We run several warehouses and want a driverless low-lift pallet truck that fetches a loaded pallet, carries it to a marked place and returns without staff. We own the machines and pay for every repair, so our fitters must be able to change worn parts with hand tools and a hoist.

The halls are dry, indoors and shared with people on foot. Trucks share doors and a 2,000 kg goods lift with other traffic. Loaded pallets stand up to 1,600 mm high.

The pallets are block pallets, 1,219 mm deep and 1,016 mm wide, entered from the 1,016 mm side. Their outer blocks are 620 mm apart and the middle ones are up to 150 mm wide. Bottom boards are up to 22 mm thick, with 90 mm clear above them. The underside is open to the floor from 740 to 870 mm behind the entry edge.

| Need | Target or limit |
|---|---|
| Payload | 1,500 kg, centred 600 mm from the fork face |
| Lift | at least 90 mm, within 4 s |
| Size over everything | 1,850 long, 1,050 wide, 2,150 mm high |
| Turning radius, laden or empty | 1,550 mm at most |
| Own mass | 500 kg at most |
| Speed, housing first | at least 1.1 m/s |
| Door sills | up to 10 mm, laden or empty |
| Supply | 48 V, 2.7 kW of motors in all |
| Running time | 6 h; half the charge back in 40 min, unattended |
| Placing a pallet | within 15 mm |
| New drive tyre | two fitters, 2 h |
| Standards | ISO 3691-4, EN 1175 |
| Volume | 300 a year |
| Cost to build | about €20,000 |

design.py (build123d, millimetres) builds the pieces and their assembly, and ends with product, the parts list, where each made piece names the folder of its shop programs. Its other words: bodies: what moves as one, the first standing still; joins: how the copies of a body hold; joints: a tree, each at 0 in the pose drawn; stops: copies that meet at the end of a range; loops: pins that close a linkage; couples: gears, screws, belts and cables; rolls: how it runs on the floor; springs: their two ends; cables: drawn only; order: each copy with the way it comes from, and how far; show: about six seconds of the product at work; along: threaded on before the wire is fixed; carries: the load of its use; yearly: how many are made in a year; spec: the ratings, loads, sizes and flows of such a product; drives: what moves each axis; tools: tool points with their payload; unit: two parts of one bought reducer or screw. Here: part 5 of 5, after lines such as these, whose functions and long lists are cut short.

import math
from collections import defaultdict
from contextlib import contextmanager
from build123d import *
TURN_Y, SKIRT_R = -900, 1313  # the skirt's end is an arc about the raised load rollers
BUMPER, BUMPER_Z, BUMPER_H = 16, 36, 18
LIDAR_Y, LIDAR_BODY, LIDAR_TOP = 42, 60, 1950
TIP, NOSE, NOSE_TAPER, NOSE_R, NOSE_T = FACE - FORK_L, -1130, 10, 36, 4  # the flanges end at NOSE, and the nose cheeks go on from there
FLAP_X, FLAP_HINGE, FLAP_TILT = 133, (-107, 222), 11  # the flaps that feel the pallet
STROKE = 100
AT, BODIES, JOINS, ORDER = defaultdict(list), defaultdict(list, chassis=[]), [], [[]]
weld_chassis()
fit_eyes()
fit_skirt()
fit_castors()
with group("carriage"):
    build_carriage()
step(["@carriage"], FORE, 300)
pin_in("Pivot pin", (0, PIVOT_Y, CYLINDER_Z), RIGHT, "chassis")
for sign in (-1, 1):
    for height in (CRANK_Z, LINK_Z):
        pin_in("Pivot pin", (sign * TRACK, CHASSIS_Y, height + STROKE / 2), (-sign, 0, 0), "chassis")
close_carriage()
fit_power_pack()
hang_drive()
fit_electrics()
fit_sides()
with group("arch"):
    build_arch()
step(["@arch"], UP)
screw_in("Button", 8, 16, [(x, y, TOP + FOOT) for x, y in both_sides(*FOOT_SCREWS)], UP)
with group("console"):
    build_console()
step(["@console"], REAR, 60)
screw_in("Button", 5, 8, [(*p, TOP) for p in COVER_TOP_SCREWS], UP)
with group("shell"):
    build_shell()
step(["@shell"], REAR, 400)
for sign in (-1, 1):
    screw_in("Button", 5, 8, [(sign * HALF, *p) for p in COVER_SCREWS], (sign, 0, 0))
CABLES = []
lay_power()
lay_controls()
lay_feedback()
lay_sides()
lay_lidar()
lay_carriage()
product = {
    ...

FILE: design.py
    # 48 V rail: battery (51.2 V, 100 A, 200 A for 10 s) - isolator on the console - 100 A fuse - main contactor - branch fuses: 80 A to the traction drive (70 A at most), 20 A to the
    # steering drive (20 A for 2 s) and 40 A to the pump contactor (25 A); back by the minus bar. With the converter's 6 A that is 121 A at the worst. Before the main contactor closes,
    # the precharge relay beside it fills the drives' capacitors through 22 ohm (2.3 A).
    # Leads: 16 mm2 as far as the traction drive; 10 mm2, each a single core, for its three phases, the pump and the contact plate; 4 mm2 for steering and the charging socket.
    # Charging: contact plate (40 A) - charge contactor, which parts both poles until docked - 50 A fuse - battery; back by the minus bar. The socket on the console charges with the
    # key off or the battery flat: socket - socket relay - 25 A fuse - battery. The charger's own 12 V pilot closes that relay, so the socket is dead without a charger.
    # A plug in the socket, live or not, opens the socket's switch: the safety controller then keeps the torque off and the brake shut until the start button is pressed (EN 1175).
    # A dead truck is set down by the valve's knob, and pushed with the brake's hand release pulled.
    # 24 V rail: 10 A fuse - converter (12 A, turned on by the key switch; back by the minus bar) - computer, safety controller, I/O board, lidar and the logic of both drives,
    # which so keep their counts through a stop. The first three feed their own sensors, and the board makes its own 5 V. Each signal and 24 V cable has its return core.
    # Traction and steering motor, and the first channel of each encoder: their drives. The safety channel of both encoders, and the brake's coil: safety controller.
    # Pump motor: pump contactor. Its coil and the lowering valve: outputs of the I/O board, through contacts of the safety controller. Charge contactor, lights and sounder: I/O board.
    # Lift and steering zero switches: I/O board. Lidar, camera (an Ethernet cable of its own), display and aerial: computer. CAN joins computer, board, drives and battery.
    # Both stop buttons (two channels), both scanners, the bumper, the start button, the socket's switch and, by the hub's trunk, the fork tip sensors and flap switches: safety controller.
    # It picks the scanners' fields by speed and steering angle, and allows 0.3 m/s forks first or steered past 45 degrees. Forks first, the traction drive starts with 1 m/s2 at most. After a scanner or a tip sensor the drives brake, the traction motor with 4 N m at most, to keep the empty truck's load rollers down; then it takes
    # their torque off and cuts both leads of the brake, which closes by its springs. After a stop button or the bumper it also drops the main contactor, and the valve shuts. Nothing has a fan.
    # Oil: tank - pump - check valve - hose - burst valve - cylinder; back by lowering valve and flow regulator.
    # The hose (thermoplastic, SAE 100R8 DN5, 350 bar, for bends of 40) is listed among the cables
    "cables": CABLES,
    "order": ORDER[0],
    "show": [{"move": {"drive": 400}, "seconds": 1.5},  # backs its forks into the pallet
             {"move": {"left flap": FLAP_TILT, "right flap": FLAP_TILT}, "seconds": 0.3},
             {"move": {"lift": STROKE}, "seconds": 1.3},
             {"move": {"drive": 0}, "seconds": 1.5},  # carries it off, housing first
             {"move": {"steer": 90}, "seconds": 0.7}, {"move": {"steer": -90}, "seconds": 0.9},
             {"move": {"steer": 0, "lift": 0}, "seconds": 1.2},
             {"move": {"left flap": 0, "right flap": 0}, "seconds": 0.3}],
    "spec": {"size": [None, SKIRT_R + TURN_Y + BUMPER - TIP, LIDAR_TOP], "grams": 420000, "volts": 48, "watts": 2700, "run_hours": 6},
}
